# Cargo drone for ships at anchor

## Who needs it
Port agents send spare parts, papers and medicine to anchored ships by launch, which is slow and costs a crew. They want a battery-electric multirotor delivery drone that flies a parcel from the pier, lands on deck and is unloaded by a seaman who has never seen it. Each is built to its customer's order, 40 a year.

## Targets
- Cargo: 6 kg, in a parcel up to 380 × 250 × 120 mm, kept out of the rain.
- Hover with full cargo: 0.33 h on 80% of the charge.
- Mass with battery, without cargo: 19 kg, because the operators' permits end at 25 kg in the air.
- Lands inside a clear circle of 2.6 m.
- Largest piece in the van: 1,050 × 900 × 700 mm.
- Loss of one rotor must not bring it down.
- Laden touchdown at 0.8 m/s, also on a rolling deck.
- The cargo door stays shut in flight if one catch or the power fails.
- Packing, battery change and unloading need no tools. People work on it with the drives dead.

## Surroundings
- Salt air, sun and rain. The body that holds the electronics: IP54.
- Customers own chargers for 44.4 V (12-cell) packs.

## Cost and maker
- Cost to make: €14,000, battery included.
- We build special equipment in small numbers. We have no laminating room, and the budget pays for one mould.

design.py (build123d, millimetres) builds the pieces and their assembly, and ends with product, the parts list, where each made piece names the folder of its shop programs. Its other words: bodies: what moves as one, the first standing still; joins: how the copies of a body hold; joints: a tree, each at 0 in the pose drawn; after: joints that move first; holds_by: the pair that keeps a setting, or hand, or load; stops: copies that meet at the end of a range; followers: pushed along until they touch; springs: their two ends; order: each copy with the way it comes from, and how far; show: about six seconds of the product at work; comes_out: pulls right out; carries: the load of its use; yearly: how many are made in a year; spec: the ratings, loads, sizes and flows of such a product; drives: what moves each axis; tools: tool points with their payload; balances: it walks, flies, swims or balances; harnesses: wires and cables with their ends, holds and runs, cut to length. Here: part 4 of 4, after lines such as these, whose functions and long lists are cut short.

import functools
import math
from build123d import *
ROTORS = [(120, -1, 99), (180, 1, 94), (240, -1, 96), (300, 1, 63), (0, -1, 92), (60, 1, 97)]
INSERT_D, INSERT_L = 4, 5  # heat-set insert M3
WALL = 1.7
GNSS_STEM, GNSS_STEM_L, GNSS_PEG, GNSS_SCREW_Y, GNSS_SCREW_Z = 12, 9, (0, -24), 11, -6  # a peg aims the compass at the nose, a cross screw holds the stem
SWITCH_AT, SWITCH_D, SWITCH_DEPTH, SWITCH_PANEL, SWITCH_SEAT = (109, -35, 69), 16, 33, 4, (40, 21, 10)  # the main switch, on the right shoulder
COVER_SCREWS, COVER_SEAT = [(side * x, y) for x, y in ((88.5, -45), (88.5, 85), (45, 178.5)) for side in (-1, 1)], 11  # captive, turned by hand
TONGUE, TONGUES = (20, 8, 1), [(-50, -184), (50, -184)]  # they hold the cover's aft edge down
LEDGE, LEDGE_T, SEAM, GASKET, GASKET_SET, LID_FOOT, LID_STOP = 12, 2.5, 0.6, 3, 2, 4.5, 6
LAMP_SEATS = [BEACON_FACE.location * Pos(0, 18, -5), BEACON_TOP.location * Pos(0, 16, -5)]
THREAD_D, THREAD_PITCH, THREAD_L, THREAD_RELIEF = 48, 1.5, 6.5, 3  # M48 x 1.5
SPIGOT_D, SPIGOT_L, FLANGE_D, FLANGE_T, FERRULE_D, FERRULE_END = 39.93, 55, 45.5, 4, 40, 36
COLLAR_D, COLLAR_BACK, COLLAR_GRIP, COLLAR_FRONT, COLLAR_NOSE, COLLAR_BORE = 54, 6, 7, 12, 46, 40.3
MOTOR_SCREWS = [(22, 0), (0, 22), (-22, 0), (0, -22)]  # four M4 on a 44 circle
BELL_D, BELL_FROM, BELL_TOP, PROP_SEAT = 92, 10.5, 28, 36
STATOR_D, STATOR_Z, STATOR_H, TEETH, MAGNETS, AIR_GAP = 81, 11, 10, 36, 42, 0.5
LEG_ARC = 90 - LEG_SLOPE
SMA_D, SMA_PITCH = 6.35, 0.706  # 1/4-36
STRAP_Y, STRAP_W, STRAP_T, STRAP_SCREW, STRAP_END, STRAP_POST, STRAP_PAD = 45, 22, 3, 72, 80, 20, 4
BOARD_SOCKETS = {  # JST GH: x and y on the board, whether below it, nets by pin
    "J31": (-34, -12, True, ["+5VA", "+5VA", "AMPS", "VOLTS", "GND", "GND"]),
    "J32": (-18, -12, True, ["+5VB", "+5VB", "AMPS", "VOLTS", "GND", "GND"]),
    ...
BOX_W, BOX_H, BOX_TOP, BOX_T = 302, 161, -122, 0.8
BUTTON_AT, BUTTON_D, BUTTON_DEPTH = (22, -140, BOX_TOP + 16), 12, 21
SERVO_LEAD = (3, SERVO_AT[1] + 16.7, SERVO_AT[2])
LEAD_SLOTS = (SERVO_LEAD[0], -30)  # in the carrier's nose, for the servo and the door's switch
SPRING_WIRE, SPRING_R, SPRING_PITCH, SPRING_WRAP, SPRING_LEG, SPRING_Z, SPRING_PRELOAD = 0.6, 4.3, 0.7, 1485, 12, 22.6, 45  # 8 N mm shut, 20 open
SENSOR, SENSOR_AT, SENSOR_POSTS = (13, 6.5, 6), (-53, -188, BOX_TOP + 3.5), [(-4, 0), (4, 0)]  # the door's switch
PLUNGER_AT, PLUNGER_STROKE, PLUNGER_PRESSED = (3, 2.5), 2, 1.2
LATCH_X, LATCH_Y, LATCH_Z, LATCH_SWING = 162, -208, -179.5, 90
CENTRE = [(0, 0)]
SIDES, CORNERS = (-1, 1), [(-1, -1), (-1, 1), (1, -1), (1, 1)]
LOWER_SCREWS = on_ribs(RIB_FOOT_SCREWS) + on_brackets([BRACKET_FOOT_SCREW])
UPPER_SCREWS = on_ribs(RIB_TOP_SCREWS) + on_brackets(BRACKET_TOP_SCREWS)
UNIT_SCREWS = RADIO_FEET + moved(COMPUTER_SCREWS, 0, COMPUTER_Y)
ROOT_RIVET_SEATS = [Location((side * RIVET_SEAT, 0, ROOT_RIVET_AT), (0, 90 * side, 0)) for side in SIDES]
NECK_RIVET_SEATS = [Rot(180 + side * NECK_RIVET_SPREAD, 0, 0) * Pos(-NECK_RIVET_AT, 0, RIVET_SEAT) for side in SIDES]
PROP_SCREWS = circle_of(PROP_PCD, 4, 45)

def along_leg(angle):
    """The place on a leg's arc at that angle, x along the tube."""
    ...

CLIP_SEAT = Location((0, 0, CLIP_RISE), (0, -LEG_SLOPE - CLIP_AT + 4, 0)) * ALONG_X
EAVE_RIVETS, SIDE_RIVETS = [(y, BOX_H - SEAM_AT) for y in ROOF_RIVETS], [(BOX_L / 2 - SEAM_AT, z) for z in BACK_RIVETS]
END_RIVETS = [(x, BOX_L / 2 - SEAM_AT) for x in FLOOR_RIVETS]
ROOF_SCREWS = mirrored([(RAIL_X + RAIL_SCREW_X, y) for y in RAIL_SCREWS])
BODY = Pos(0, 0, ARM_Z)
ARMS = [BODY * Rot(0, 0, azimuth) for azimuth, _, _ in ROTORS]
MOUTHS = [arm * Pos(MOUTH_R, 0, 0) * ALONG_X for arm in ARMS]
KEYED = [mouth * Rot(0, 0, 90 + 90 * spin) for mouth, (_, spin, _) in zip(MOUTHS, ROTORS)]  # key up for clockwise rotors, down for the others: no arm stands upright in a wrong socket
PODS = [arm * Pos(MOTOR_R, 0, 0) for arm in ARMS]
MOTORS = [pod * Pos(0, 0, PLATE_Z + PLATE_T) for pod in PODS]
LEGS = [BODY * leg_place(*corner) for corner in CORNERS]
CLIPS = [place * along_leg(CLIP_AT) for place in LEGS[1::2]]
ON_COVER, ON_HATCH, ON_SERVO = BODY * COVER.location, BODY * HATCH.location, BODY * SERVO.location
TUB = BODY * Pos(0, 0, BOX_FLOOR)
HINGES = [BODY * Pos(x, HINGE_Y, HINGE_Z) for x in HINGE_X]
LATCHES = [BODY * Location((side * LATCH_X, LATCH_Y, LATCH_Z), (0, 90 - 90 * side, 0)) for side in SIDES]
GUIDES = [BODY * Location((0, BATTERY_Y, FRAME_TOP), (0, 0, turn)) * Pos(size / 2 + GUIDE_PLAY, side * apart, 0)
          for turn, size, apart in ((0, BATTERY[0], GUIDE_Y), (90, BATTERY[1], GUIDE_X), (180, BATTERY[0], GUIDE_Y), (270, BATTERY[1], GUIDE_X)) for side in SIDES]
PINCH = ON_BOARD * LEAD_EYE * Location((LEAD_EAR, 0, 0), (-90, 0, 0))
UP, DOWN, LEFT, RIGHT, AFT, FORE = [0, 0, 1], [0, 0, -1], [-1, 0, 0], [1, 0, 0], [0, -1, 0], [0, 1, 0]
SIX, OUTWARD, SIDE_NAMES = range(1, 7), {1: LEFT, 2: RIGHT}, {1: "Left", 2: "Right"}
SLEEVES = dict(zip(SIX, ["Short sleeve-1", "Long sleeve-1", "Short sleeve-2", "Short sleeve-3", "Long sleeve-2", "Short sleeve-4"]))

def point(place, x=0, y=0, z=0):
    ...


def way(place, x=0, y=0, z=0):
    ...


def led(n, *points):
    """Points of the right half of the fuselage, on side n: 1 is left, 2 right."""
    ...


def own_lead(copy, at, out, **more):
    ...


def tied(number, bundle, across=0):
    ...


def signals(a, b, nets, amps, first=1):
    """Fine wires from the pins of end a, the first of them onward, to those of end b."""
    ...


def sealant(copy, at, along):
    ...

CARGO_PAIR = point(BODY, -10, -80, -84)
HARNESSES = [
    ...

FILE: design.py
    {"name": "Cargo lock", "after": "Nose screw-5",
     "ends": {"aircraft": {"by": "M8 8", "at": CARGO_PAIR, "out": RIGHT, "row": FORE, "mates": "Left signal loom.cargo", "fitted_in_place": True},
              "servo": own_lead("Lock servo-1", point(BODY, *SERVO_LEAD), FORE),
              "button": own_lead("Arming button-1", point(BODY * Pos(*BUTTON_AT), y=BUTTON_DEPTH), FORE),
              "door": own_lead("Door switch-1", point(BODY * Pos(*SENSOR_AT), 0, SENSOR[1] / 2, SENSOR[2] / 2), FORE, row=RIGHT, pitch=5)},
     "holds": {"crown": tied(14, 3.5), **{f"slot{n}": sealant("Carrier nose-1", point(BODY, x, BUTTON_AT[1] + WALL / 2, SERVO_LEAD[2]), AFT) for n, x in enumerate(LEAD_SLOTS, 1)}},
     "runs": [["aircraft", 21, "crown", 80, *led(2, (56, -90, -90), (30, -102, -103)), "button"], ["crown", 122, *led(2, (58, -90, -86), (8, -108, -100)), "slot1", 31, "servo"],
              ["crown", 150, *led(2, (56, -88, -94), (-20, -104, -100)), "slot2", 56, "door"]],
     "wires": [*signals("aircraft", "servo", BOARD_SOCKETS["J47"][3][:3], 0.4), *signals("aircraft", "button", ["ARM", "GND"], 0.02, 4), *signals("aircraft", "door", ["DOOR", "GND"], 0.02, 6)]},
]


# ---------------------------------------------------------------- product
POD_NAMES = dict(zip(SIX, ["Red pod-1", "Pod-1", "Pod-2", "Pod-3", "Pod-4", "Red pod-2"]))
PROPS = {n: f"Propeller {'CW' if n % 2 else 'CCW'}-{(n + 1) // 2}" for n in SIX}
LEG_NAMES = ["Leg A-1", "Leg B-1", "Leg B-2", "Leg A-2"]
SILVER, BLACK, PALE, GREY, GREEN = "#c9ccd4 paint", "#1c1e22 plastic", "#c6d0cf paint", "#939ca8 plastic", "#56bf4b plastic"
BLACK_ANODISED = "#1b1d21 anodised"
BAR, SHEET = "aluminium 6061-T6", "aluminium 5052-H32"


def copies(name, count, lot=1):
    """The names of the first, second or a later lot of so many copies."""
    return [f"{name}-{(lot - 1) * count + k + 1}" for k in range(count)]


def put(what, origin=None, travel=30):
    return {"put": [what] if isinstance(what, str) else what, **({"from": origin, "travel": travel} if origin else {})}


def group(name, origin, travel, *steps):
    return [{"group": name, "steps": list(steps)}, put("@" + name, origin, travel)]


def made(material, finish, *names):
    return {name: {"folder": name.lower().replace(" ", "_"), "material": material, "finish": finish} for name in names}


def standard(size, *names, material="stainless steel 316", finish="stainless steel"):
    return {name: {"bought": size, "material": material, "finish": finish} for name in names}


def unit(name, material, finish, grams, **more):
    return {"bought": name, "material": material, "finish": finish, "grams": grams, **more}


def thread(d, pitch, start, end, points=CENTRE, male=False):
    return [{"male": male, "d": d, "pitch": pitch, "from": [x, y, start], "to": [x, y, end]} for x, y in points]


MOTOR = "brushless outrunner motor 8110, 100 KV, 44.4 V, 1400 W, sensorless"
SERVO_NAME = "hobby servo micro 13 g, waterproof (IP67), metal gears, 0.18 N m"
COVER_SCREW, STRAP_KNOB = (f"captive panel screw {size}, knurled knob, spring-loaded, nylon locking patch" for size in ("M3 x 16", "M4 x 9"))
HINGE = "butt hinge 50 x 30 x 1.1, stainless, 2 screws a leaf"
DOOR_SWITCH = "subminiature microswitch 13 x 6.5 x 6, sealed (IP67), 2 mm stroke, with posts and potted leads"
PIECES = {
    **made("PA12", SILVER, "Aft shell", "Fore shell", "Side fairing", "Top cover", "Hatch"),
    **made("PA6-GF30", SILVER, "Pod"),
    "Red pod": {"folder": "pod", "material": "PA6-GF30", "finish": "#c4202f paint"},
    **made("PA12", "#3d3848 plastic", "Beacon housing"),
    **made("PA12", BLACK, "Antenna clamp", "Leg clip", "Skid tee", "Carrier nose", "Lock tray", "Lock hook", "Battery guide", "Lead clamp"),
    **made("PA12", GREEN, "Latch base", "Latch claw", "Latch keeper"),
    **made("PA12", "white plastic", "Latch loop"),
    **made(BAR, BLACK_ANODISED, "Lower frame", "Upper frame", "Controller plate", "Motor plate", "Hub plate", "Socket rib", "Leg bracket", "Arm spigot", "Battery strap", "Carrier spacer"),
    **made("aluminium 7075-T6", BLACK_ANODISED, "Leg A", "Leg B", "Skid"),
    **{name: {**entry, "threads": thread(THREAD_D, THREAD_PITCH, 0, -THREAD_L, male=True)} for name, entry in made(BAR, BLACK_ANODISED, "Short sleeve", "Long sleeve").items()},
    "Collar": {"folder": "collar", "material": BAR, "finish": BLACK_ANODISED, "threads": thread(THREAD_D, THREAD_PITCH, -COLLAR_BACK, FLANGE_T - THREAD_RELIEF)},
    **made(BAR, SILVER, "Arm tube"),
    **made(BAR, "aluminium", "Box rail"),
    **made(SHEET, "aluminium", "Roof doubler"),
    **made(SHEET, BLACK_ANODISED, "Battery tray", "Carrier", "Striker"),
    **made(SHEET, PALE, "Box tub", "Box roof", "Box back"),
    **made(BAR, PALE, "Door frame"),
    **made("PA12", GREY, "Mouth frame"),
    **made("ASA", GREY, "Side panel", "Roof panel", "Door panel", "Pod floor"),
    "Back panel": {"folder": "door_panel", "material": "ASA", "finish": GREY},
    **made("foam", "black foam", "Cover gasket", "Hatch gasket", "Nose gasket", "Battery cushion", "Strap pad", "Door seal", "Leg seal"),
    **made("rubber EPDM", "black rubber", "Grip strip"),
    "Hook spring": {"folder": "hook_spring", "material": "stainless spring steel 301", "finish": "stainless steel", "flexible": True},
    **made("FR4", "green plastic", "Distribution board"),

    "Motor base": unit(MOTOR, BAR, BLACK_ANODISED, 65, threads=thread(4, 0.7, 0, 7, MOTOR_SCREWS)),
    "Motor stator": unit(MOTOR, "copper", "copper", 170),
    "Motor bell": unit(MOTOR, BAR, BLACK_ANODISED, 150, threads=thread(3, 0.5, PROP_SEAT, PROP_SEAT - 10, PROP_SCREWS)),
    **standard("BEARING 6802", "Bearing outer ring", "Bearing inner ring", material="stainless steel 420"),
    "Shaft circlip": unit("external circlip 15 x 1, stainless", "stainless spring steel 301", "stainless steel", 0.7, flexible=True),
    "Propeller CW": unit("carbon propeller 28 x 9.2 inch, clockwise", "carbon fibre", "#93a6d2 paint", 100),
    "Propeller CCW": unit("carbon propeller 28 x 9.2 inch, counter-clockwise", "carbon fibre", "#93a6d2 paint", 100),
    "Speed controller": unit("brushless speed controller 60 A, 12S (52 V), sensorless, potted in a finned case, with power and throttle leads", BAR, BLACK_ANODISED, 70),
    "Arm socket": unit("blind-mate connector insert, socket, 2 x 60 A and 2 signal contacts, keyed, with potted leads", "PBT-GF30", BLACK, 20),
    "Arm plug": unit("blind-mate connector insert, plug, 2 x 60 A and 2 signal contacts, floating, with solder cups", "PBT-GF30", BLACK, 18),
    "Battery": unit("lithium polymer battery 12S, 44.4 V 30 Ah, in a hard case, with protection board, thermistor, 200 A fuse, and a solid-state switch with precharge and remote input", "PC", "#30343c plastic", 8000),
    "Flight controller": unit("flight controller, three inertial units, barometer, two 5 V inputs", BAR, BLACK_ANODISED, 60),
    "Radio": unit("data radio 2.4 GHz with air-traffic receiver, 12 V 4 W, three antenna sockets", BAR, "aluminium", 65),
    "Mission computer": unit("mission computer with cellular modem, 12 V 8 W", BAR, BLACK_ANODISED, 150),
    "Landing camera": unit("USB camera 5 V 1 W, 80 x 55 degrees, sealed, with lead", BAR, BLACK_ANODISED, 28),
    "Rangefinder": unit("downward laser rangefinder, CAN, 5 V 0.4 W, sealed", "PC", "#a9b3b0 plastic", 11),
    "Cellular antenna": unit("flat cellular antenna 112 x 48, with lead", "ASA", "#55545a plastic", 60),
    "Satellite antenna": unit("GNSS antenna with receiver and compass, CAN, 5 V 0.6 W, 12 mm metal stem and heading peg", "ASA", "#161c28 plastic", 60,
                              threads=[{"male": False, "d": 3, "pitch": 0.5, "from": [0, GNSS_STEM / 2, GNSS_SCREW_Z], "to": [0, 2.5, GNSS_SCREW_Z]}]),
    "Rod antenna": unit("rod antenna 2.4 GHz, SMA", "TPU", BLACK, 16, threads=thread(SMA_D, SMA_PITCH, 0, 7)),
    "Antenna jack": unit("SMA bulkhead jack with lead", "stainless steel 316", "stainless steel", 3, threads=thread(SMA_D, SMA_PITCH, 0, 10, male=True)),
    "Jack nut": unit("panel nut 1/4-36", "stainless steel 316", "stainless steel", 0.4, threads=thread(SMA_D, SMA_PITCH, 0, 2)),
    "Stub antenna": unit("stub antenna 1090 MHz, with lead", "ASA", BLACK, 5),
    "Beacon lamp": unit("LED strobe lamp 25 mm, 12 V 1 W, sealed", "PC", "#ece8e4 plastic", 5),
    "Arming button": unit("panel push button 12 mm, momentary, flush, 2 A, sealed (IP67), with potted leads", "stainless steel 304", "stainless steel", 5.8, threads=thread(BUTTON_D, 0.75, 0, -12, male=True)),
    "Button nut": unit("thin nut of the push button, M12 x 0.75", "brass", "nickel", 1.1, threads=thread(BUTTON_D, 0.75, 0, 3)),
    "Main switch": unit("panel push button 16 mm, latching, flush, 3 A, sealed (IP67), with panel seal", "stainless steel 304", "#c4202f paint", 14, threads=thread(SWITCH_D, 1, 0, -15, male=True)),
    "Switch nut": unit("thin nut of the push button, M16 x 1", "brass", "nickel", 2, threads=thread(SWITCH_D, 1, 0, 3)),
    "Door switch": unit(DOOR_SWITCH, "PBT-GF30", BLACK, 1),
    "Switch plunger": unit(DOOR_SWITCH, "PBT-GF30", BLACK, 0.03),
    "Cover screw ferrule": unit(COVER_SCREW, "stainless steel 304", "stainless steel", 1.2),
    "Cover thumb screw": unit(COVER_SCREW, "stainless steel 304", BLACK_ANODISED, 2.2, threads=thread(3, 0.5, 1 - COVER_SEAT, -COVER_SEAT - INSERT_L, male=True)),
    "Strap screw ferrule": unit(STRAP_KNOB, "stainless steel 304", "stainless steel", 5),
    "Strap thumb screw": unit(STRAP_KNOB, "stainless steel 304", BLACK_ANODISED, 4, threads=thread(4, 0.7, 1 - STRAP_T, -STRAP_T - 6, male=True)),
    "Lock servo": unit(SERVO_NAME, "PA6-GF30", BLACK, 12.7),
    "Servo output": unit(SERVO_NAME, "brass", "brass", 0.7, threads=thread(2, 0.4, 13.8, 9.5)),
    "Servo horn": unit("single-arm horn 18 mm for a 21-tooth spline of 4.8", "acetal (POM)", BLACK, 0.4),
    "Hinge fixed leaf": unit(HINGE, "stainless steel 316", "stainless steel", 10),
    "Hinge door leaf": unit(HINGE, "stainless steel 316", "stainless steel", 7.4),
    "Damper": unit("hollow silicone damping ball 14 x 12, for 6 mm holes in 2 mm plates, 0.5 N/mm", "silicone", "#3a76c4 plastic", 0.6, flexible=True),
    "Membrane vent": unit("membrane vent 12 mm", "PA6", BLACK, 2),
    "Loom grommet": unit("rubber grommet for a 25 mm hole, 25 x 19, 2 mm panel", "rubber EPDM", "black rubber", 3, flexible=True),
    "Power grommet": unit("rubber grommet for a 30 mm hole, 30 x 24, 2 mm panel", "rubber EPDM", "black rubber", 4, flexible=True),
    "Frame grommet": unit("rubber grommet for a 16 mm hole, 16 x 12, 2 mm panel", "rubber EPDM", "black rubber", 1.4, flexible=True),
    "Carrier grommet": unit("rubber grommet for a 16 mm hole, 16 x 12, 1.5 mm panel", "rubber EPDM", "black rubber", 1.4, flexible=True),
    "Belly grommet": unit("rubber grommet for a 6 mm hole, 6 x 4, 1.5 mm panel", "rubber EPDM", "black rubber", 0.2, flexible=True),
    "Belly plug": unit("rubber grommet, blind, for a 10 mm hole, 10 x 7, 1.5 mm panel", "rubber EPDM", "black rubber", 0.7, flexible=True),
    "Slot sealant": unit("bead of polyurethane marine sealant, 0.1 ml", "rubber", "grey rubber", 0.12),
    "Port sealant": unit("bead of polyurethane marine sealant, 0.04 ml", "rubber", "grey rubber", 0.04),
    "Plug potting": unit("polyurethane potting compound, 1.3 ml", "rubber", "black rubber", 1.4),
    "Tie mount": unit("adhesive cable tie mount 16 x 16", "PA6", BLACK, 0.6),
    "Skid cap": unit("tube end plug for round tube 12 x 2, ribbed", "rubber EPDM", "black rubber", 1.6),
    "Lid washer": {"bought": "NYLON M3", "material": "PA6", "finish": BLACK},
    "Pod washer": unit("large washer ISO 7093 M3, 9 x 0.8, stainless", "stainless steel 316", "stainless steel", 0.35),
    "Spigot seal": {"bought": "ORING 37.5x1.5"},
    "Drag ring": {"bought": "ORING 39.5x1.5"},
    "Plug seal": {"bought": "ORING 31.5x1.5"},
    "Mast seal": {"bought": "ORING 12x2"},
    **{name: unit("closed-end blind rivet ISO 15975 3.2 x 8, dome, aluminium body and mandrel, grip 0.5 to 3.5", SHEET, finish, 0.25, set=True) for name, finish in (("Ferrule rivet", BLACK_ANODISED), ("Neck rivet", "aluminium"))},
    **{name: {"bought": "RIVET 3x1.6", "material": SHEET, "finish": "aluminium"} for name in ("Side rivet", "Floor rivet")},
    **{f"{name} rivet": {"bought": f"RIVET 3x{grip}", "material": SHEET, "finish": "aluminium"} for name, grip in (("Roof", 2), ("Latch", 2.8), ("Sill", 3.9), ("Door", 4.1), ("Jamb", 10))},
    **{name: {"bought": "INSERT M3x5"} for name in ("Lid insert", "Sensor insert", "Nose insert")},
    # Machine screws with neither thread lock, lock washer nor lock nut are bought with a nylon locking patch, which their sizes don't say
    **standard("ISO7380 M2.5x8", "Controller screw"),
    **standard("ISO7380 M3x5", "Striker screw"),
    **standard("ISO7380 M3x6", "Board screw", "Avionics screw with thread lock", "Rail screw with thread lock"),
    **standard("ISO7380 M3x6", "Keeper screw", finish="blackened steel"),
    **standard("ISO7380 M3x8", "Sensor screw", "Mast screw", "Nose screw", "Pod screw with thread lock"),
    **standard("ISO7380 M3x10", "Lid screw", finish="blackened steel"),
    **standard("ISO7380 M3x10", "Clamp foot screw"),
    **standard("ISO7380 M3x12", "Pinch screw"),
    **standard("ISO4026 M3x5", "Plug set screw with thread lock"),
    **standard("ISO7380 M3x16", "Clamp screw", "Rail stop screw", "Rail lock screw", "Skid screw"),
    **standard("ISO7380 M3x25", "Hub screw with thread lock"),
    **standard("ISO7380 M4x8", "Lower frame screw with thread lock", "Upper frame screw with thread lock", "Motor screw with thread lock"),
    **standard("ISO7380 M4x35", "Leg screw"),
    **standard("ISO7380 M5x25", "Carrier bolt"),
    **standard("ISO4762 M2x5", "Horn screw"),
    **standard("TAPPING 2x8", "Servo screw"),
    **standard("ISO10511 M3", "Clamp nut", "Pinch nut"),
    "Carrier washer": unit("large washer ISO 7093 M5, 15 x 1.2, stainless", "stainless steel 316", "stainless steel", 1.5),
    "Wave washer": unit("light wave spring washer 4.3 x 9 x 0.15, free height 2, 15 N at 1", "stainless spring steel 301", "stainless steel", 0.1),
    **standard("CLINCH M3", "Avionics nut"),
    **standard("STANDOFF M4x20", "Strap standoff"),
    **standard("CLINCH M5", "Carrier nut"),
    **standard("STANDOFF M3x8", "Board standoff"),
    **standard("ISO2338 4x5", "Rib pin"),
    **standard("ISO2338 4x4", "Key pin"),
    **standard("ISO2338 3x6", "Rib dowel"),
    "Hook pin": unit("knurled hinge pin for plastics, 4 x 16, 4.4 over the knurl", "stainless steel 316", "stainless steel", 1.6),
    "Latch pin": unit("knurled hinge pin for plastics, 4 x 60, 4.4 over the knurl", "stainless steel 316", "stainless steel", 6),
}


def rotor_body(n):
    return [f"Motor bell-{n}", f"Shaft circlip-{n}", *copies("Bearing inner ring", 2, n), PROPS[n], f"Hub plate-{n}", *copies("Hub screw with thread lock", 4, n)]


def arm_joins(n):  # the motor is one bought unit: its own fits and steps are its supplier's
    return [[f"Rib pin-{n}", f"Socket rib-{n}", "press"], *([pin, f"Socket rib-{n}", "press"] for pin in copies("Rib dowel", 2, n)),
            *([pin, SLEEVES[n], "press"] for pin in copies("Key pin", 2, n)), [SLEEVES[n], f"Socket rib-{n}", "glue"],
            [f"Arm socket-{n}", SLEEVES[n], "glue"], [f"Plug potting-{n}", f"Arm plug-{n}", "glue"], [f"Arm tube-{n}", f"Arm spigot-{n}", "glue"],
            [POD_NAMES[n], f"Arm tube-{n}", "glue"], [f"Pod floor-{n}", POD_NAMES[n], "glue"], [f"Motor stator-{n}", f"Motor base-{n}", "press"],
            *([race, f"Motor base-{n}", how] for race, how in zip(copies("Bearing outer ring", 2, n), ("press", "glue"))),
            *([race, f"Motor bell-{n}", "press"] for race in copies("Bearing inner ring", 2, n))]


def arm_steps(n):
    out, back = way(ARMS[n - 1], 1), way(ARMS[n - 1], -1)
    lower, upper = ([f"Bearing outer ring-{k}", f"Bearing inner ring-{k}"] for k in (2 * n - 1, 2 * n))
    return group(
        f"arm {n}", out, 90,
        put(f"Arm spigot-{n}"), put(f"Spigot seal-{n}", back, 40), put(f"Arm tube-{n}", out, 70),
        *group(f"collar {n}", out, 500, put(f"Collar-{n}"), put(f"Drag ring-{n}", out, 15)),
        put(POD_NAMES[n], out, 70),
        *(put(name, way(MOUTHS[n - 1] * seat, z=1)) for name, seat in zip(copies("Ferrule rivet", 2, n), ROOT_RIVET_SEATS)),
        *(put(name, way(PODS[n - 1] * seat, z=1)) for name, seat in zip(copies("Neck rivet", 2, n), NECK_RIVET_SEATS)),
        *group(f"drive {n}", UP, 60,
               put(f"Motor base-{n}"), put(f"Motor stator-{n}", UP), put(lower, DOWN),
               # No press loads the balls: a sleeve drives the upper inner ring onto the bare bell, and a hollow anvil backs the lower one as the shaft goes in
               *group(f"bell {n}", UP, 40, put(f"Motor bell-{n}"), put(upper, DOWN, 40)), put(f"Shaft circlip-{n}", DOWN),
               put(f"Motor plate-{n}", DOWN), put(copies("Motor screw with thread lock", 4, n), DOWN),
               put(f"Speed controller-{n}", DOWN), put(copies("Controller screw", 2, n), DOWN)),
        put(copies("Pod washer", 4, n), DOWN, 90), put(copies("Pod screw with thread lock", 4, n), DOWN, 90),
        *group(f"plug {n}", back, 30, put(f"Arm plug-{n}"), {"put": [f"Plug potting-{n}"], "in_place": "poured"}, put(f"Plug seal-{n}", out, 10)),
        *(put(name, way(KEYED[n - 1], side)) for name, side in zip(copies("Plug set screw with thread lock", 2, n), SIDES)), put(f"Pod floor-{n}", DOWN))


def latch_steps(n):
    out = OUTWARD[n]
    return [put(f"Latch base-{n}", out), put(copies("Latch rivet", 2, n) + copies("Jamb rivet", 2, n), out),
            *group(f"lever {n}", out, 40, put(f"Latch claw-{n}"), put(f"Latch loop-{n}", out)), put(f"Wave washer-{n}", out, 40), put(f"Latch pin-{n}", UP, 70)]


def rod_steps(n):
    steps = []
    for k, out in ((2 * n - 1, UP), (2 * n, DOWN)):
        steps += [{"put": [f"Antenna jack-{k}"], "path": [[-11 * v for v in out], [25 * v for v in OUTWARD[n]]]}, put(f"Jack nut-{k}", out)]
    return group(f"antenna mount {n}", OUTWARD[n], 40, put(f"Antenna clamp-{n}"), *steps)


COVER_UP, HATCH_UP = way(ON_COVER, z=1), way(ON_HATCH, z=1)
AFT_INSERTS, FORE_INSERTS = copies("Lid insert", 2), copies("Lid insert", 6)[2:]
HATCH_INSERTS, AVIONICS_NUTS = copies("Lid insert", 3, 3), copies("Avionics nut", len(UNIT_SCREWS))
OUT_OF_BAY = [0, 0, 170]
ORDER = [
    put("Lower frame-1"), put(AVIONICS_NUTS, DOWN), put(copies("Carrier nut", 4), UP), put("Frame grommet-1", UP),
    *group("tray", UP, 30, put("Battery tray-1"), put("Battery cushion-1", UP)),
    put(copies("Socket rib", 6) + copies("Leg bracket", 4), UP), put(copies("Rib pin", 6) + copies("Rib dowel", 12), UP),
    *group("upper frame", UP, 60, put("Upper frame-1"), put(copies("Strap standoff", 2) + copies("Board standoff", 6), DOWN),
           put(copies("Loom grommet", 2) + copies("Power grommet", 2) + copies("Tie mount", 8), UP), put(copies("Tie mount", 4, 3), DOWN),
           *(put(f"Battery guide-{n}", way(place, -1), 12) for n, place in enumerate(GUIDES, 1))),
    put(copies("Upper frame screw with thread lock", len(UPPER_SCREWS)), UP), put(copies("Lower frame screw with thread lock", len(LOWER_SCREWS)), DOWN),

    *group("aft shell", AFT, 320, put("Aft shell-1"), put(AFT_INSERTS, COVER_UP), put(HATCH_INSERTS, HATCH_UP), put([*copies("Sensor insert", 2, 2), "Belly grommet-1"], DOWN),
           put("Main switch-1", UP, 40), put("Switch nut-1", DOWN, 35)),
    *group("fore shell", FORE, 300, put("Fore shell-1"), put(FORE_INSERTS, COVER_UP), put(copies("Sensor insert", 2), UP), put([*copies("Sensor insert", 2, 3), "Membrane vent-1"], DOWN)),
    put(copies("Carrier spacer", 4), DOWN), *(put(f"Side fairing-{n}", OUTWARD[n]) for n in (1, 2)),
    *(step for n in SIX for step in group(f"socket {n}", way(ARMS[n - 1], 1), 210, put(SLEEVES[n]), put(copies("Key pin", 2, n), way(KEYED[n - 1], y=1)), put(f"Arm socket-{n}", way(ARMS[n - 1], 1), 80))),

    # Every unit goes into the finished hull through the battery's bay, as it does in service
    {"group": "flight controller", "steps": [put("Controller plate-1"), put("Flight controller-1", UP), put(copies("Damper", 4), DOWN)]},
    {"put": ["@flight controller"], "path": [[0, 0, 19], [0, 130, 0], OUT_OF_BAY]},
    *({"put": [f"Radio-{n}"], "path": [[0, 0, 16], [-50 * side, 0, 0], OUT_OF_BAY]} for n, side in enumerate(SIDES, 1)),
    {"put": ["Mission computer-1"], "path": [[0, 0, 16], [0, -160, 0], OUT_OF_BAY]}, put(copies("Avionics screw with thread lock", len(UNIT_SCREWS)), UP, 150),
    {"group": "board", "steps": [put("Distribution board-1"), put("Lead clamp-1", UP), put("Pinch screw-1", way(PINCH, z=1), 14), put("Pinch nut-1", way(PINCH, z=-1), 8)]},
    {"put": ["@board"], "path": [[0, 0, 8], [0, 135, 0], OUT_OF_BAY]}, put(copies("Board screw", 4) + copies("Clamp foot screw", 2), UP, 100),

    *(put(f"Leg seal-{n}", way(place, 1)) for n, place in enumerate(LEGS, 1)),
    *(put(name, way(place, 1), 60) for name, place in zip(LEG_NAMES, LEGS)), put(copies("Leg screw", 4), DOWN, 60), put(copies("Belly plug", 4), DOWN),
    *(put(f"Skid tee-{n}", way(place * along_leg(LEG_ARC), 1)) for n, place in enumerate(LEGS, 1)),
    put(copies("Skid", 2), AFT, 650), put(copies("Skid screw", 2), RIGHT), put(copies("Skid screw", 2, 2), LEFT),
    put(["Skid cap-1", "Skid cap-3"], AFT), put(["Skid cap-2", "Skid cap-4"], FORE),
    *(step for n in (1, 2) for step in rod_steps(n)),
    put(copies("Clamp screw", 2), UP), put(copies("Clamp nut", 2), DOWN), put(["Rod antenna-1", "Rod antenna-3"], UP), put(["Rod antenna-2", "Rod antenna-4"], DOWN),
    *(put(f"Leg clip-{n}", way(place, z=1), 20) for n, place in enumerate(CLIPS, 1)),
    *(put(f"Stub antenna-{n}", way(place * CLIP_SEAT, z=1)) for n, place in enumerate(CLIPS, 1)),
    {"put": copies("Slot sealant", 4) + copies("Port sealant", 2), "in_place": "poured"},
    *(step for n in (1, 2) for step in group(f"satellite antenna {n}", UP, 30, put(f"Satellite antenna-{n}"), put(f"Mast seal-{n}", DOWN))),
    put(copies("Mast screw", 2), FORE, 40), put(["Rangefinder-1", "Landing camera-1"], DOWN), put(copies("Sensor screw", 6)[2:], DOWN),
    put("Nose gasket-1", UP), put("Cellular antenna-1", UP), put(copies("Sensor screw", 2), UP),

    *group("carrier", DOWN, 60,
           put("Carrier nose-1"), put(copies("Nose insert", 2), LEFT), put(copies("Nose insert", 2, 2), RIGHT), put([*copies("Nose insert", 2, 3), "Arming button-1"], AFT),
           put("Button nut-1", FORE), put("Carrier-1", FORE), put([*copies("Tie mount", 2, 7), "Carrier grommet-1"], DOWN), put(copies("Nose screw", 2), LEFT), put(copies("Nose screw", 2, 2), RIGHT),
           *group("door lock", AFT, 30, put("Lock tray-1"), put(["Lock servo-1", "Servo output-1"], UP), put(copies("Servo screw", 2), LEFT, 20),
                  {"put": ["Servo horn-1"], "path": [[-4, 0, 0], [0, 0, 30]]}, put("Horn screw-1", LEFT, 30)),
           put(copies("Nose screw", 2, 3), AFT)),
    put(copies("Carrier washer", 4), DOWN, 60), put(copies("Carrier bolt", 4), DOWN, 80),

    *group("box", AFT, 300,
           put("Box tub-1"), put("Side panel-1", RIGHT), put("Side panel-2", LEFT), put(copies("Grip strip", 3), UP),
           *group("back", FORE, 30, put("Box back-1"), put(copies("Back panel", 2), AFT)),
           put("Mouth frame-1", AFT), put(copies("Hinge fixed leaf", 3) + copies("Hinge door leaf", 3), AFT), put(copies("Floor rivet", len(END_RIVETS)) + copies("Sill rivet", 6), DOWN),
           *group("roof", UP, 30, put("Box roof-1"), put("Roof panel-1", DOWN), put(copies("Box rail", 2) + copies("Roof doubler", 2), UP), put(copies("Rail screw with thread lock", len(ROOF_SCREWS)), DOWN),
                  *(put(f"Rail stop screw-{n}", OUTWARD[n]) for n in (1, 2))),
           *(put(copies("Roof rivet", len(EAVE_RIVETS), n) + copies("Side rivet", len(SIDE_RIVETS), n), OUTWARD[n]) for n in (1, 2)), put(copies("Roof rivet", len(END_RIVETS), 3), UP),
           *group("door", AFT, 50, put("Door frame-1"), put([*copies("Door panel", 2), "Door seal-1"], FORE), put([*copies("Latch keeper", 2), "Striker-1"], AFT, 40),
                  put(copies("Keeper screw", 8) + copies("Striker screw", 2), AFT)),
           put(copies("Door rivet", 6), AFT), *latch_steps(1), *latch_steps(2)),
    *(put(f"Rail lock screw-{n}", OUTWARD[n]) for n in (1, 2)),
    {"group": "hook", "steps": [put("Lock hook-1"), put("Hook spring-1", LEFT, 10)]}, {"put": ["@hook"], "path": [[0, 0, 14], [0, -70, 0]]}, put("Hook pin-1", LEFT, 20),
    {"put": ["Door switch-1", "Switch plunger-1"], "path": [[0, 0, 10], [0, -60, 0]]},

    *(step for n in SIX for step in arm_steps(n)),
    put(list(PROPS.values()), UP), put(copies("Hub plate", 6), UP), put(copies("Hub screw with thread lock", 24), UP, 40),
    put("Battery-1", UP, 180), *group("strap", UP, 80, put("Battery strap-1"), put(copies("Strap screw ferrule", 2) + copies("Strap thumb screw", 2), UP), put("Strap pad-1", DOWN)),
    put("Hatch gasket-1", HATCH_UP, 50), put("Cover gasket-1", COVER_UP),
    *group("hatch", HATCH_UP, 50, put("Hatch-1"), put("Beacon housing-1", HATCH_UP), *(put(f"Beacon lamp-{n}", way(ON_HATCH * seat, z=1)) for n, seat in enumerate(LAMP_SEATS, 1))),
    put(copies("Lid washer", 3), HATCH_UP), put(copies("Lid screw", 3), HATCH_UP),
    {"group": "cover", "steps": [put("Top cover-1"), put(copies("Cover screw ferrule", 6) + copies("Cover thumb screw", 6), COVER_UP)]},
    {"put": ["@cover"], "turn": {"at": point(ON_COVER, 0, TONGUES[0][1] - TONGUE[1] / 2, LID_FOOT), "axis": RIGHT, "angle": 3}, "path": [way(ON_COVER, y=4), way(ON_COVER, z=50)]},
]

DOOR_SWING, LOCK_SWING, COLLAR_TURNS = 124, 60, 4  # the door has no stop: it falls open until its tab lies on the ground, and hangs straight down if the aircraft is lifted
LATCH_NAMES = {1: "left latch", 2: "right latch"}
UNLATCHED = {"door lock": LOCK_SWING, "left latch": LATCH_SWING, "right latch": LATCH_SWING}

product = {
    "name": "Hexacopter cargo delivery drone",
    "yearly": 40,
    "pieces": PIECES,
    "bodies": {
        # The arms are listed with the airframe, though each pulls out once its collar is run off; box, lids and battery come off too
        "airframe": ["Lower frame-1"],
        **{f"rotor {n}": rotor_body(n) for n in SIX},
        **{f"collar {n}": [f"Collar-{n}", f"Drag ring-{n}"] for n in SIX},
        **{name: [f"Latch claw-{n}", f"Latch loop-{n}"] for n, name in LATCH_NAMES.items()},
        "door lock": ["Servo output-1", "Servo horn-1", "Horn screw-1"],
        "hook": ["Lock hook-1"],
        "plunger": ["Switch plunger-1"],
        "door": ["Door frame-1", "Door seal-1", "Striker-1", *copies("Door panel", 2), *copies("Hinge door leaf", 3), *copies("Door rivet", 6),
                 *copies("Striker screw", 2), *copies("Latch keeper", 2), *copies("Keeper screw", 8)],
    },
    "joins": [
        *(join for n in SIX for join in arm_joins(n)),
        # "glue" is epoxy on the structure, retaining compound on the legs and the motors' upper bearings, elastic adhesive on panels and mouth frame, foam tape under the flight controller, and the sticky back of foams and tie mounts
        *([a, b, "glue"] for a, b in [
            ("Fore shell-1", "Aft shell-1"), *((f"Side fairing-{n}", half) for n in (1, 2) for half in ("Aft shell-1", "Fore shell-1")), ("Beacon housing-1", "Hatch-1"),
            ("Beacon lamp-1", "Beacon housing-1"), ("Beacon lamp-2", "Beacon housing-1"), ("Nose gasket-1", "Fore shell-1"), ("Membrane vent-1", "Fore shell-1"),
            ("Battery tray-1", "Lower frame-1"), ("Battery cushion-1", "Battery tray-1"), ("Strap pad-1", "Battery strap-1"), ("Flight controller-1", "Controller plate-1"),
            ("Side panel-1", "Box tub-1"), ("Side panel-2", "Box tub-1"), ("Roof panel-1", "Box roof-1"), ("Door panel-1", "Door frame-1"), ("Door panel-2", "Door frame-1"),
            ("Back panel-1", "Box back-1"), ("Back panel-2", "Box back-1"), ("Roof doubler-1", "Box roof-1"), ("Roof doubler-2", "Box roof-1"), ("Door switch-1", "Lock tray-1"),
            ("Cover gasket-1", "Aft shell-1"), ("Cover gasket-1", "Fore shell-1"), ("Door seal-1", "Door frame-1"), ("Mouth frame-1", "Box tub-1"), ("Mouth frame-1", "Box roof-1"),
            ("Leg clip-1", LEG_NAMES[1]), ("Leg clip-2", LEG_NAMES[3]), ("Stub antenna-1", "Leg clip-1"), ("Stub antenna-2", "Leg clip-2")]),
        *([f"{name}-{n}", "Aft shell-1" if n % 2 else "Fore shell-1", "glue"] for name in ("Carrier spacer", "Leg seal") for n in range(1, 5)),
        *([f"Slot sealant-{n}", f"Side fairing-{(n + 1) // 2}", "glue"] for n in range(1, 5)),
        *([bead, "Fore shell-1", "glue"] for bead in copies("Port sealant", 2)),
        *([SLEEVES[n], skin, "glue"] for n, skin in zip(SIX, ["Fore shell-1", "Side fairing-1", "Aft shell-1", "Aft shell-1", "Side fairing-2", "Fore shell-1"])),
        *([mount, "Upper frame-1", "glue"] for mount in copies("Tie mount", 12)),
        *([mount, "Carrier-1", "glue"] for mount in copies("Tie mount", 2, 7)),
        *([f"Skid tee-{n}", name, "glue"] for n, name in enumerate(LEG_NAMES, 1)),
        *([name, f"Leg bracket-{n}", "glue"] for n, name in enumerate(LEG_NAMES, 1)),
        *([name, "Upper frame-1", "glue"] for name in copies("Battery guide", len(GUIDES))),
        *([name, "Box tub-1", "glue"] for name in copies("Grip strip", 3)),
        *([name, "Top cover-1", "glue"] for name in copies("Cover screw ferrule", 6)),
        *([f"Skid cap-{n}", f"Skid-{(n + 1) // 2}", "press"] for n in range(1, 5)),
        *([name, "Aft shell-1", "press"] for name in AFT_INSERTS + HATCH_INSERTS + copies("Sensor insert", 2, 2)),
        *([name, "Fore shell-1", "press"] for name in FORE_INSERTS + copies("Sensor insert", 2) + copies("Sensor insert", 2, 3)),
        *([name, "Carrier nose-1", "press"] for name in copies("Nose insert", 6)),
        *([name, "Upper frame-1", "press"] for name in copies("Strap standoff", 2) + copies("Board standoff", 6)),
        *([name, "Battery strap-1", "press"] for name in copies("Strap screw ferrule", 2)),
        *([name, "Lower frame-1", "press"] for name in copies("Carrier nut", 4) + AVIONICS_NUTS),
        *([f"Latch pin-{n}", f"Latch base-{n}", "press"] for n in (1, 2)),
        *([f"Antenna clamp-{n}", f"Side fairing-{n}", "clamp"] for n in (1, 2)),
        ["Servo horn-1", "Servo output-1", "press"],  # a spline, drawn home by the horn's screw
        ["Hook pin-1", "Lock tray-1", "press"],
        *([name, plate, "snap"] for name in copies("Damper", 4) for plate in ("Lower frame-1", "Controller plate-1")),
        *([name, "Upper frame-1", "snap"] for name in copies("Loom grommet", 2) + copies("Power grommet", 2)),
        *([f"Belly plug-{n}", "Aft shell-1" if n % 2 else "Fore shell-1", "snap"] for n in range(1, 5)),
        ["Frame grommet-1", "Lower frame-1", "snap"], ["Belly grommet-1", "Aft shell-1", "snap"], ["Carrier grommet-1", "Carrier-1", "snap"],
    ],
    "joints": [
        *({"name": f"rotor {n}", "type": "hinge", "on": "airframe", "moves": f"rotor {n}", "at": point(MOTORS[n - 1], z=STATOR_Z), "axis": UP} for n in SIX),
        # A collar comes off its thread but stays captive on its arm
        *({"name": f"collar {n}", "type": "screw", "on": "airframe", "moves": f"collar {n}", "at": point(MOUTHS[n - 1]), "axis": way(ARMS[n - 1], 1), "pitch": THREAD_PITCH,
           "range": [0, 360 * COLLAR_TURNS], "comes_out": True, "holds_by": [f"Drag ring-{n}", f"Arm spigot-{n}"]} for n in SIX),
        # The wave washer holds a latch open; shut, the door's seal also presses it past centre onto its stop
        *({"name": name, "type": "hinge", "on": "airframe", "moves": name, "at": point(LATCHES[n - 1]), "axis": way(LATCHES[n - 1], z=1), "range": [0, LATCH_SWING],
           "holds_by": [f"Wave washer-{n}", f"Latch loop-{n}"]} for n, name in LATCH_NAMES.items()),
        {"name": "door lock", "type": "hinge", "on": "airframe", "moves": "door lock", "at": point(ON_SERVO, z=11), "axis": LEFT, "range": [0, LOCK_SWING]},
        {"name": "hook", "type": "hinge", "on": "airframe", "moves": "hook", "at": point(ON_SERVO, z=SPRING_Z), "axis": LEFT, "range": [0, LOCK_SWING]},
        {"name": "plunger", "type": "slide", "on": "airframe", "moves": "plunger", "at": point(BODY * Pos(*SENSOR_AT), PLUNGER_AT[0], 0, PLUNGER_AT[1]), "axis": AFT,
         "range": [PLUNGER_PRESSED - PLUNGER_STROKE, PLUNGER_PRESSED]},
        # A hand lifts the door; shut, both latches and the lock hold it
        {"name": "door", "type": "hinge", "on": "airframe", "moves": "door", "at": point(HINGES[1]), "axis": RIGHT, "range": [0, DOOR_SWING], "after": UNLATCHED, "holds_by": "hand"},
    ],
    "stops": [
        *({"joint": f"collar {n}", "at": 0, "between": [f"Collar-{n}", f"Arm spigot-{n}"]} for n in SIX),
        *({"joint": name, "at": end, "between": [f"Latch claw-{n}", f"Latch base-{n}"]} for n, name in LATCH_NAMES.items() for end in (0, LATCH_SWING)),
    ],
    "followers": [{"joint": "hook", "between": ["Lock hook-1", "Servo horn-1"], "toward": -1}, {"joint": "plunger", "between": ["Switch plunger-1", "Striker-1"], "toward": 1}],
    "springs": [{"copy": "Hook spring-1", "from": ["airframe", point(ON_SERVO, -SPRING_LEG, -SPRING_R, SPRING_Z)],
                 "to": ["hook", point(ON_SERVO * Rot(0, 0, SPRING_WRAP), SPRING_LEG, -SPRING_R, SPRING_Z + SPRING_PITCH * SPRING_WRAP / 360)]}],
    "drives": [
        *({"joint": f"rotor {n}", "by": [f"Motor stator-{n}", f"Motor bell-{n}"], "rated": 1.8, "peak": 2.8, "speed": 24000, "brake": False} for n in SIX),
        {"joint": "door lock", "by": ["Lock servo-1", "Servo output-1"], "rated": 0.06, "peak": 0.18, "speed": 400, "brake": False},
    ],
    "tools": [{"on": "Box tub-1", "at": point(TUB, z=BOX_T), "payload_kg": 6}],
    "balances": True,
    "carries": [{"on": ["Box tub-1"], "newtons": 59}],
    "harnesses": HARNESSES,
    "order": ORDER,
    "show": [
        {"move": {f"rotor {n}": 1440 * spin for n, (_, spin, _) in zip(SIX, ROTORS)}, "seconds": 3, "steady": True},
        {"move": UNLATCHED, "seconds": 0.8},
        {"move": {"door": DOOR_SWING}, "seconds": 1},
        {"move": {"door": 0}, "seconds": 1},
        {"move": dict.fromkeys(UNLATCHED, 0), "seconds": 0.7},
    ],
    "spec": {
        "grams": 22000,  # estimated, with battery and without cargo; the permit leaves 19,000
        "volts": 44.4, "watts": 3240, "run_hours": 0.33, "ip": 54, "use": "aircraft, outdoor", "rpm": 2900,  # laden hover, on 80% of the charge; worked out, not flown
        # IP54 is the aim for the hull alone, and untested; the pods are vented, and the box sheds rain and drains
        "loads": [{"on": "Motor plate-5", "newtons": 137, "way": UP}],  # an arm's proof load, 1.5 g laden on three arms; a rotor lifts 46 N in hover, 69 N with one failed, 86 N at most
    },
}
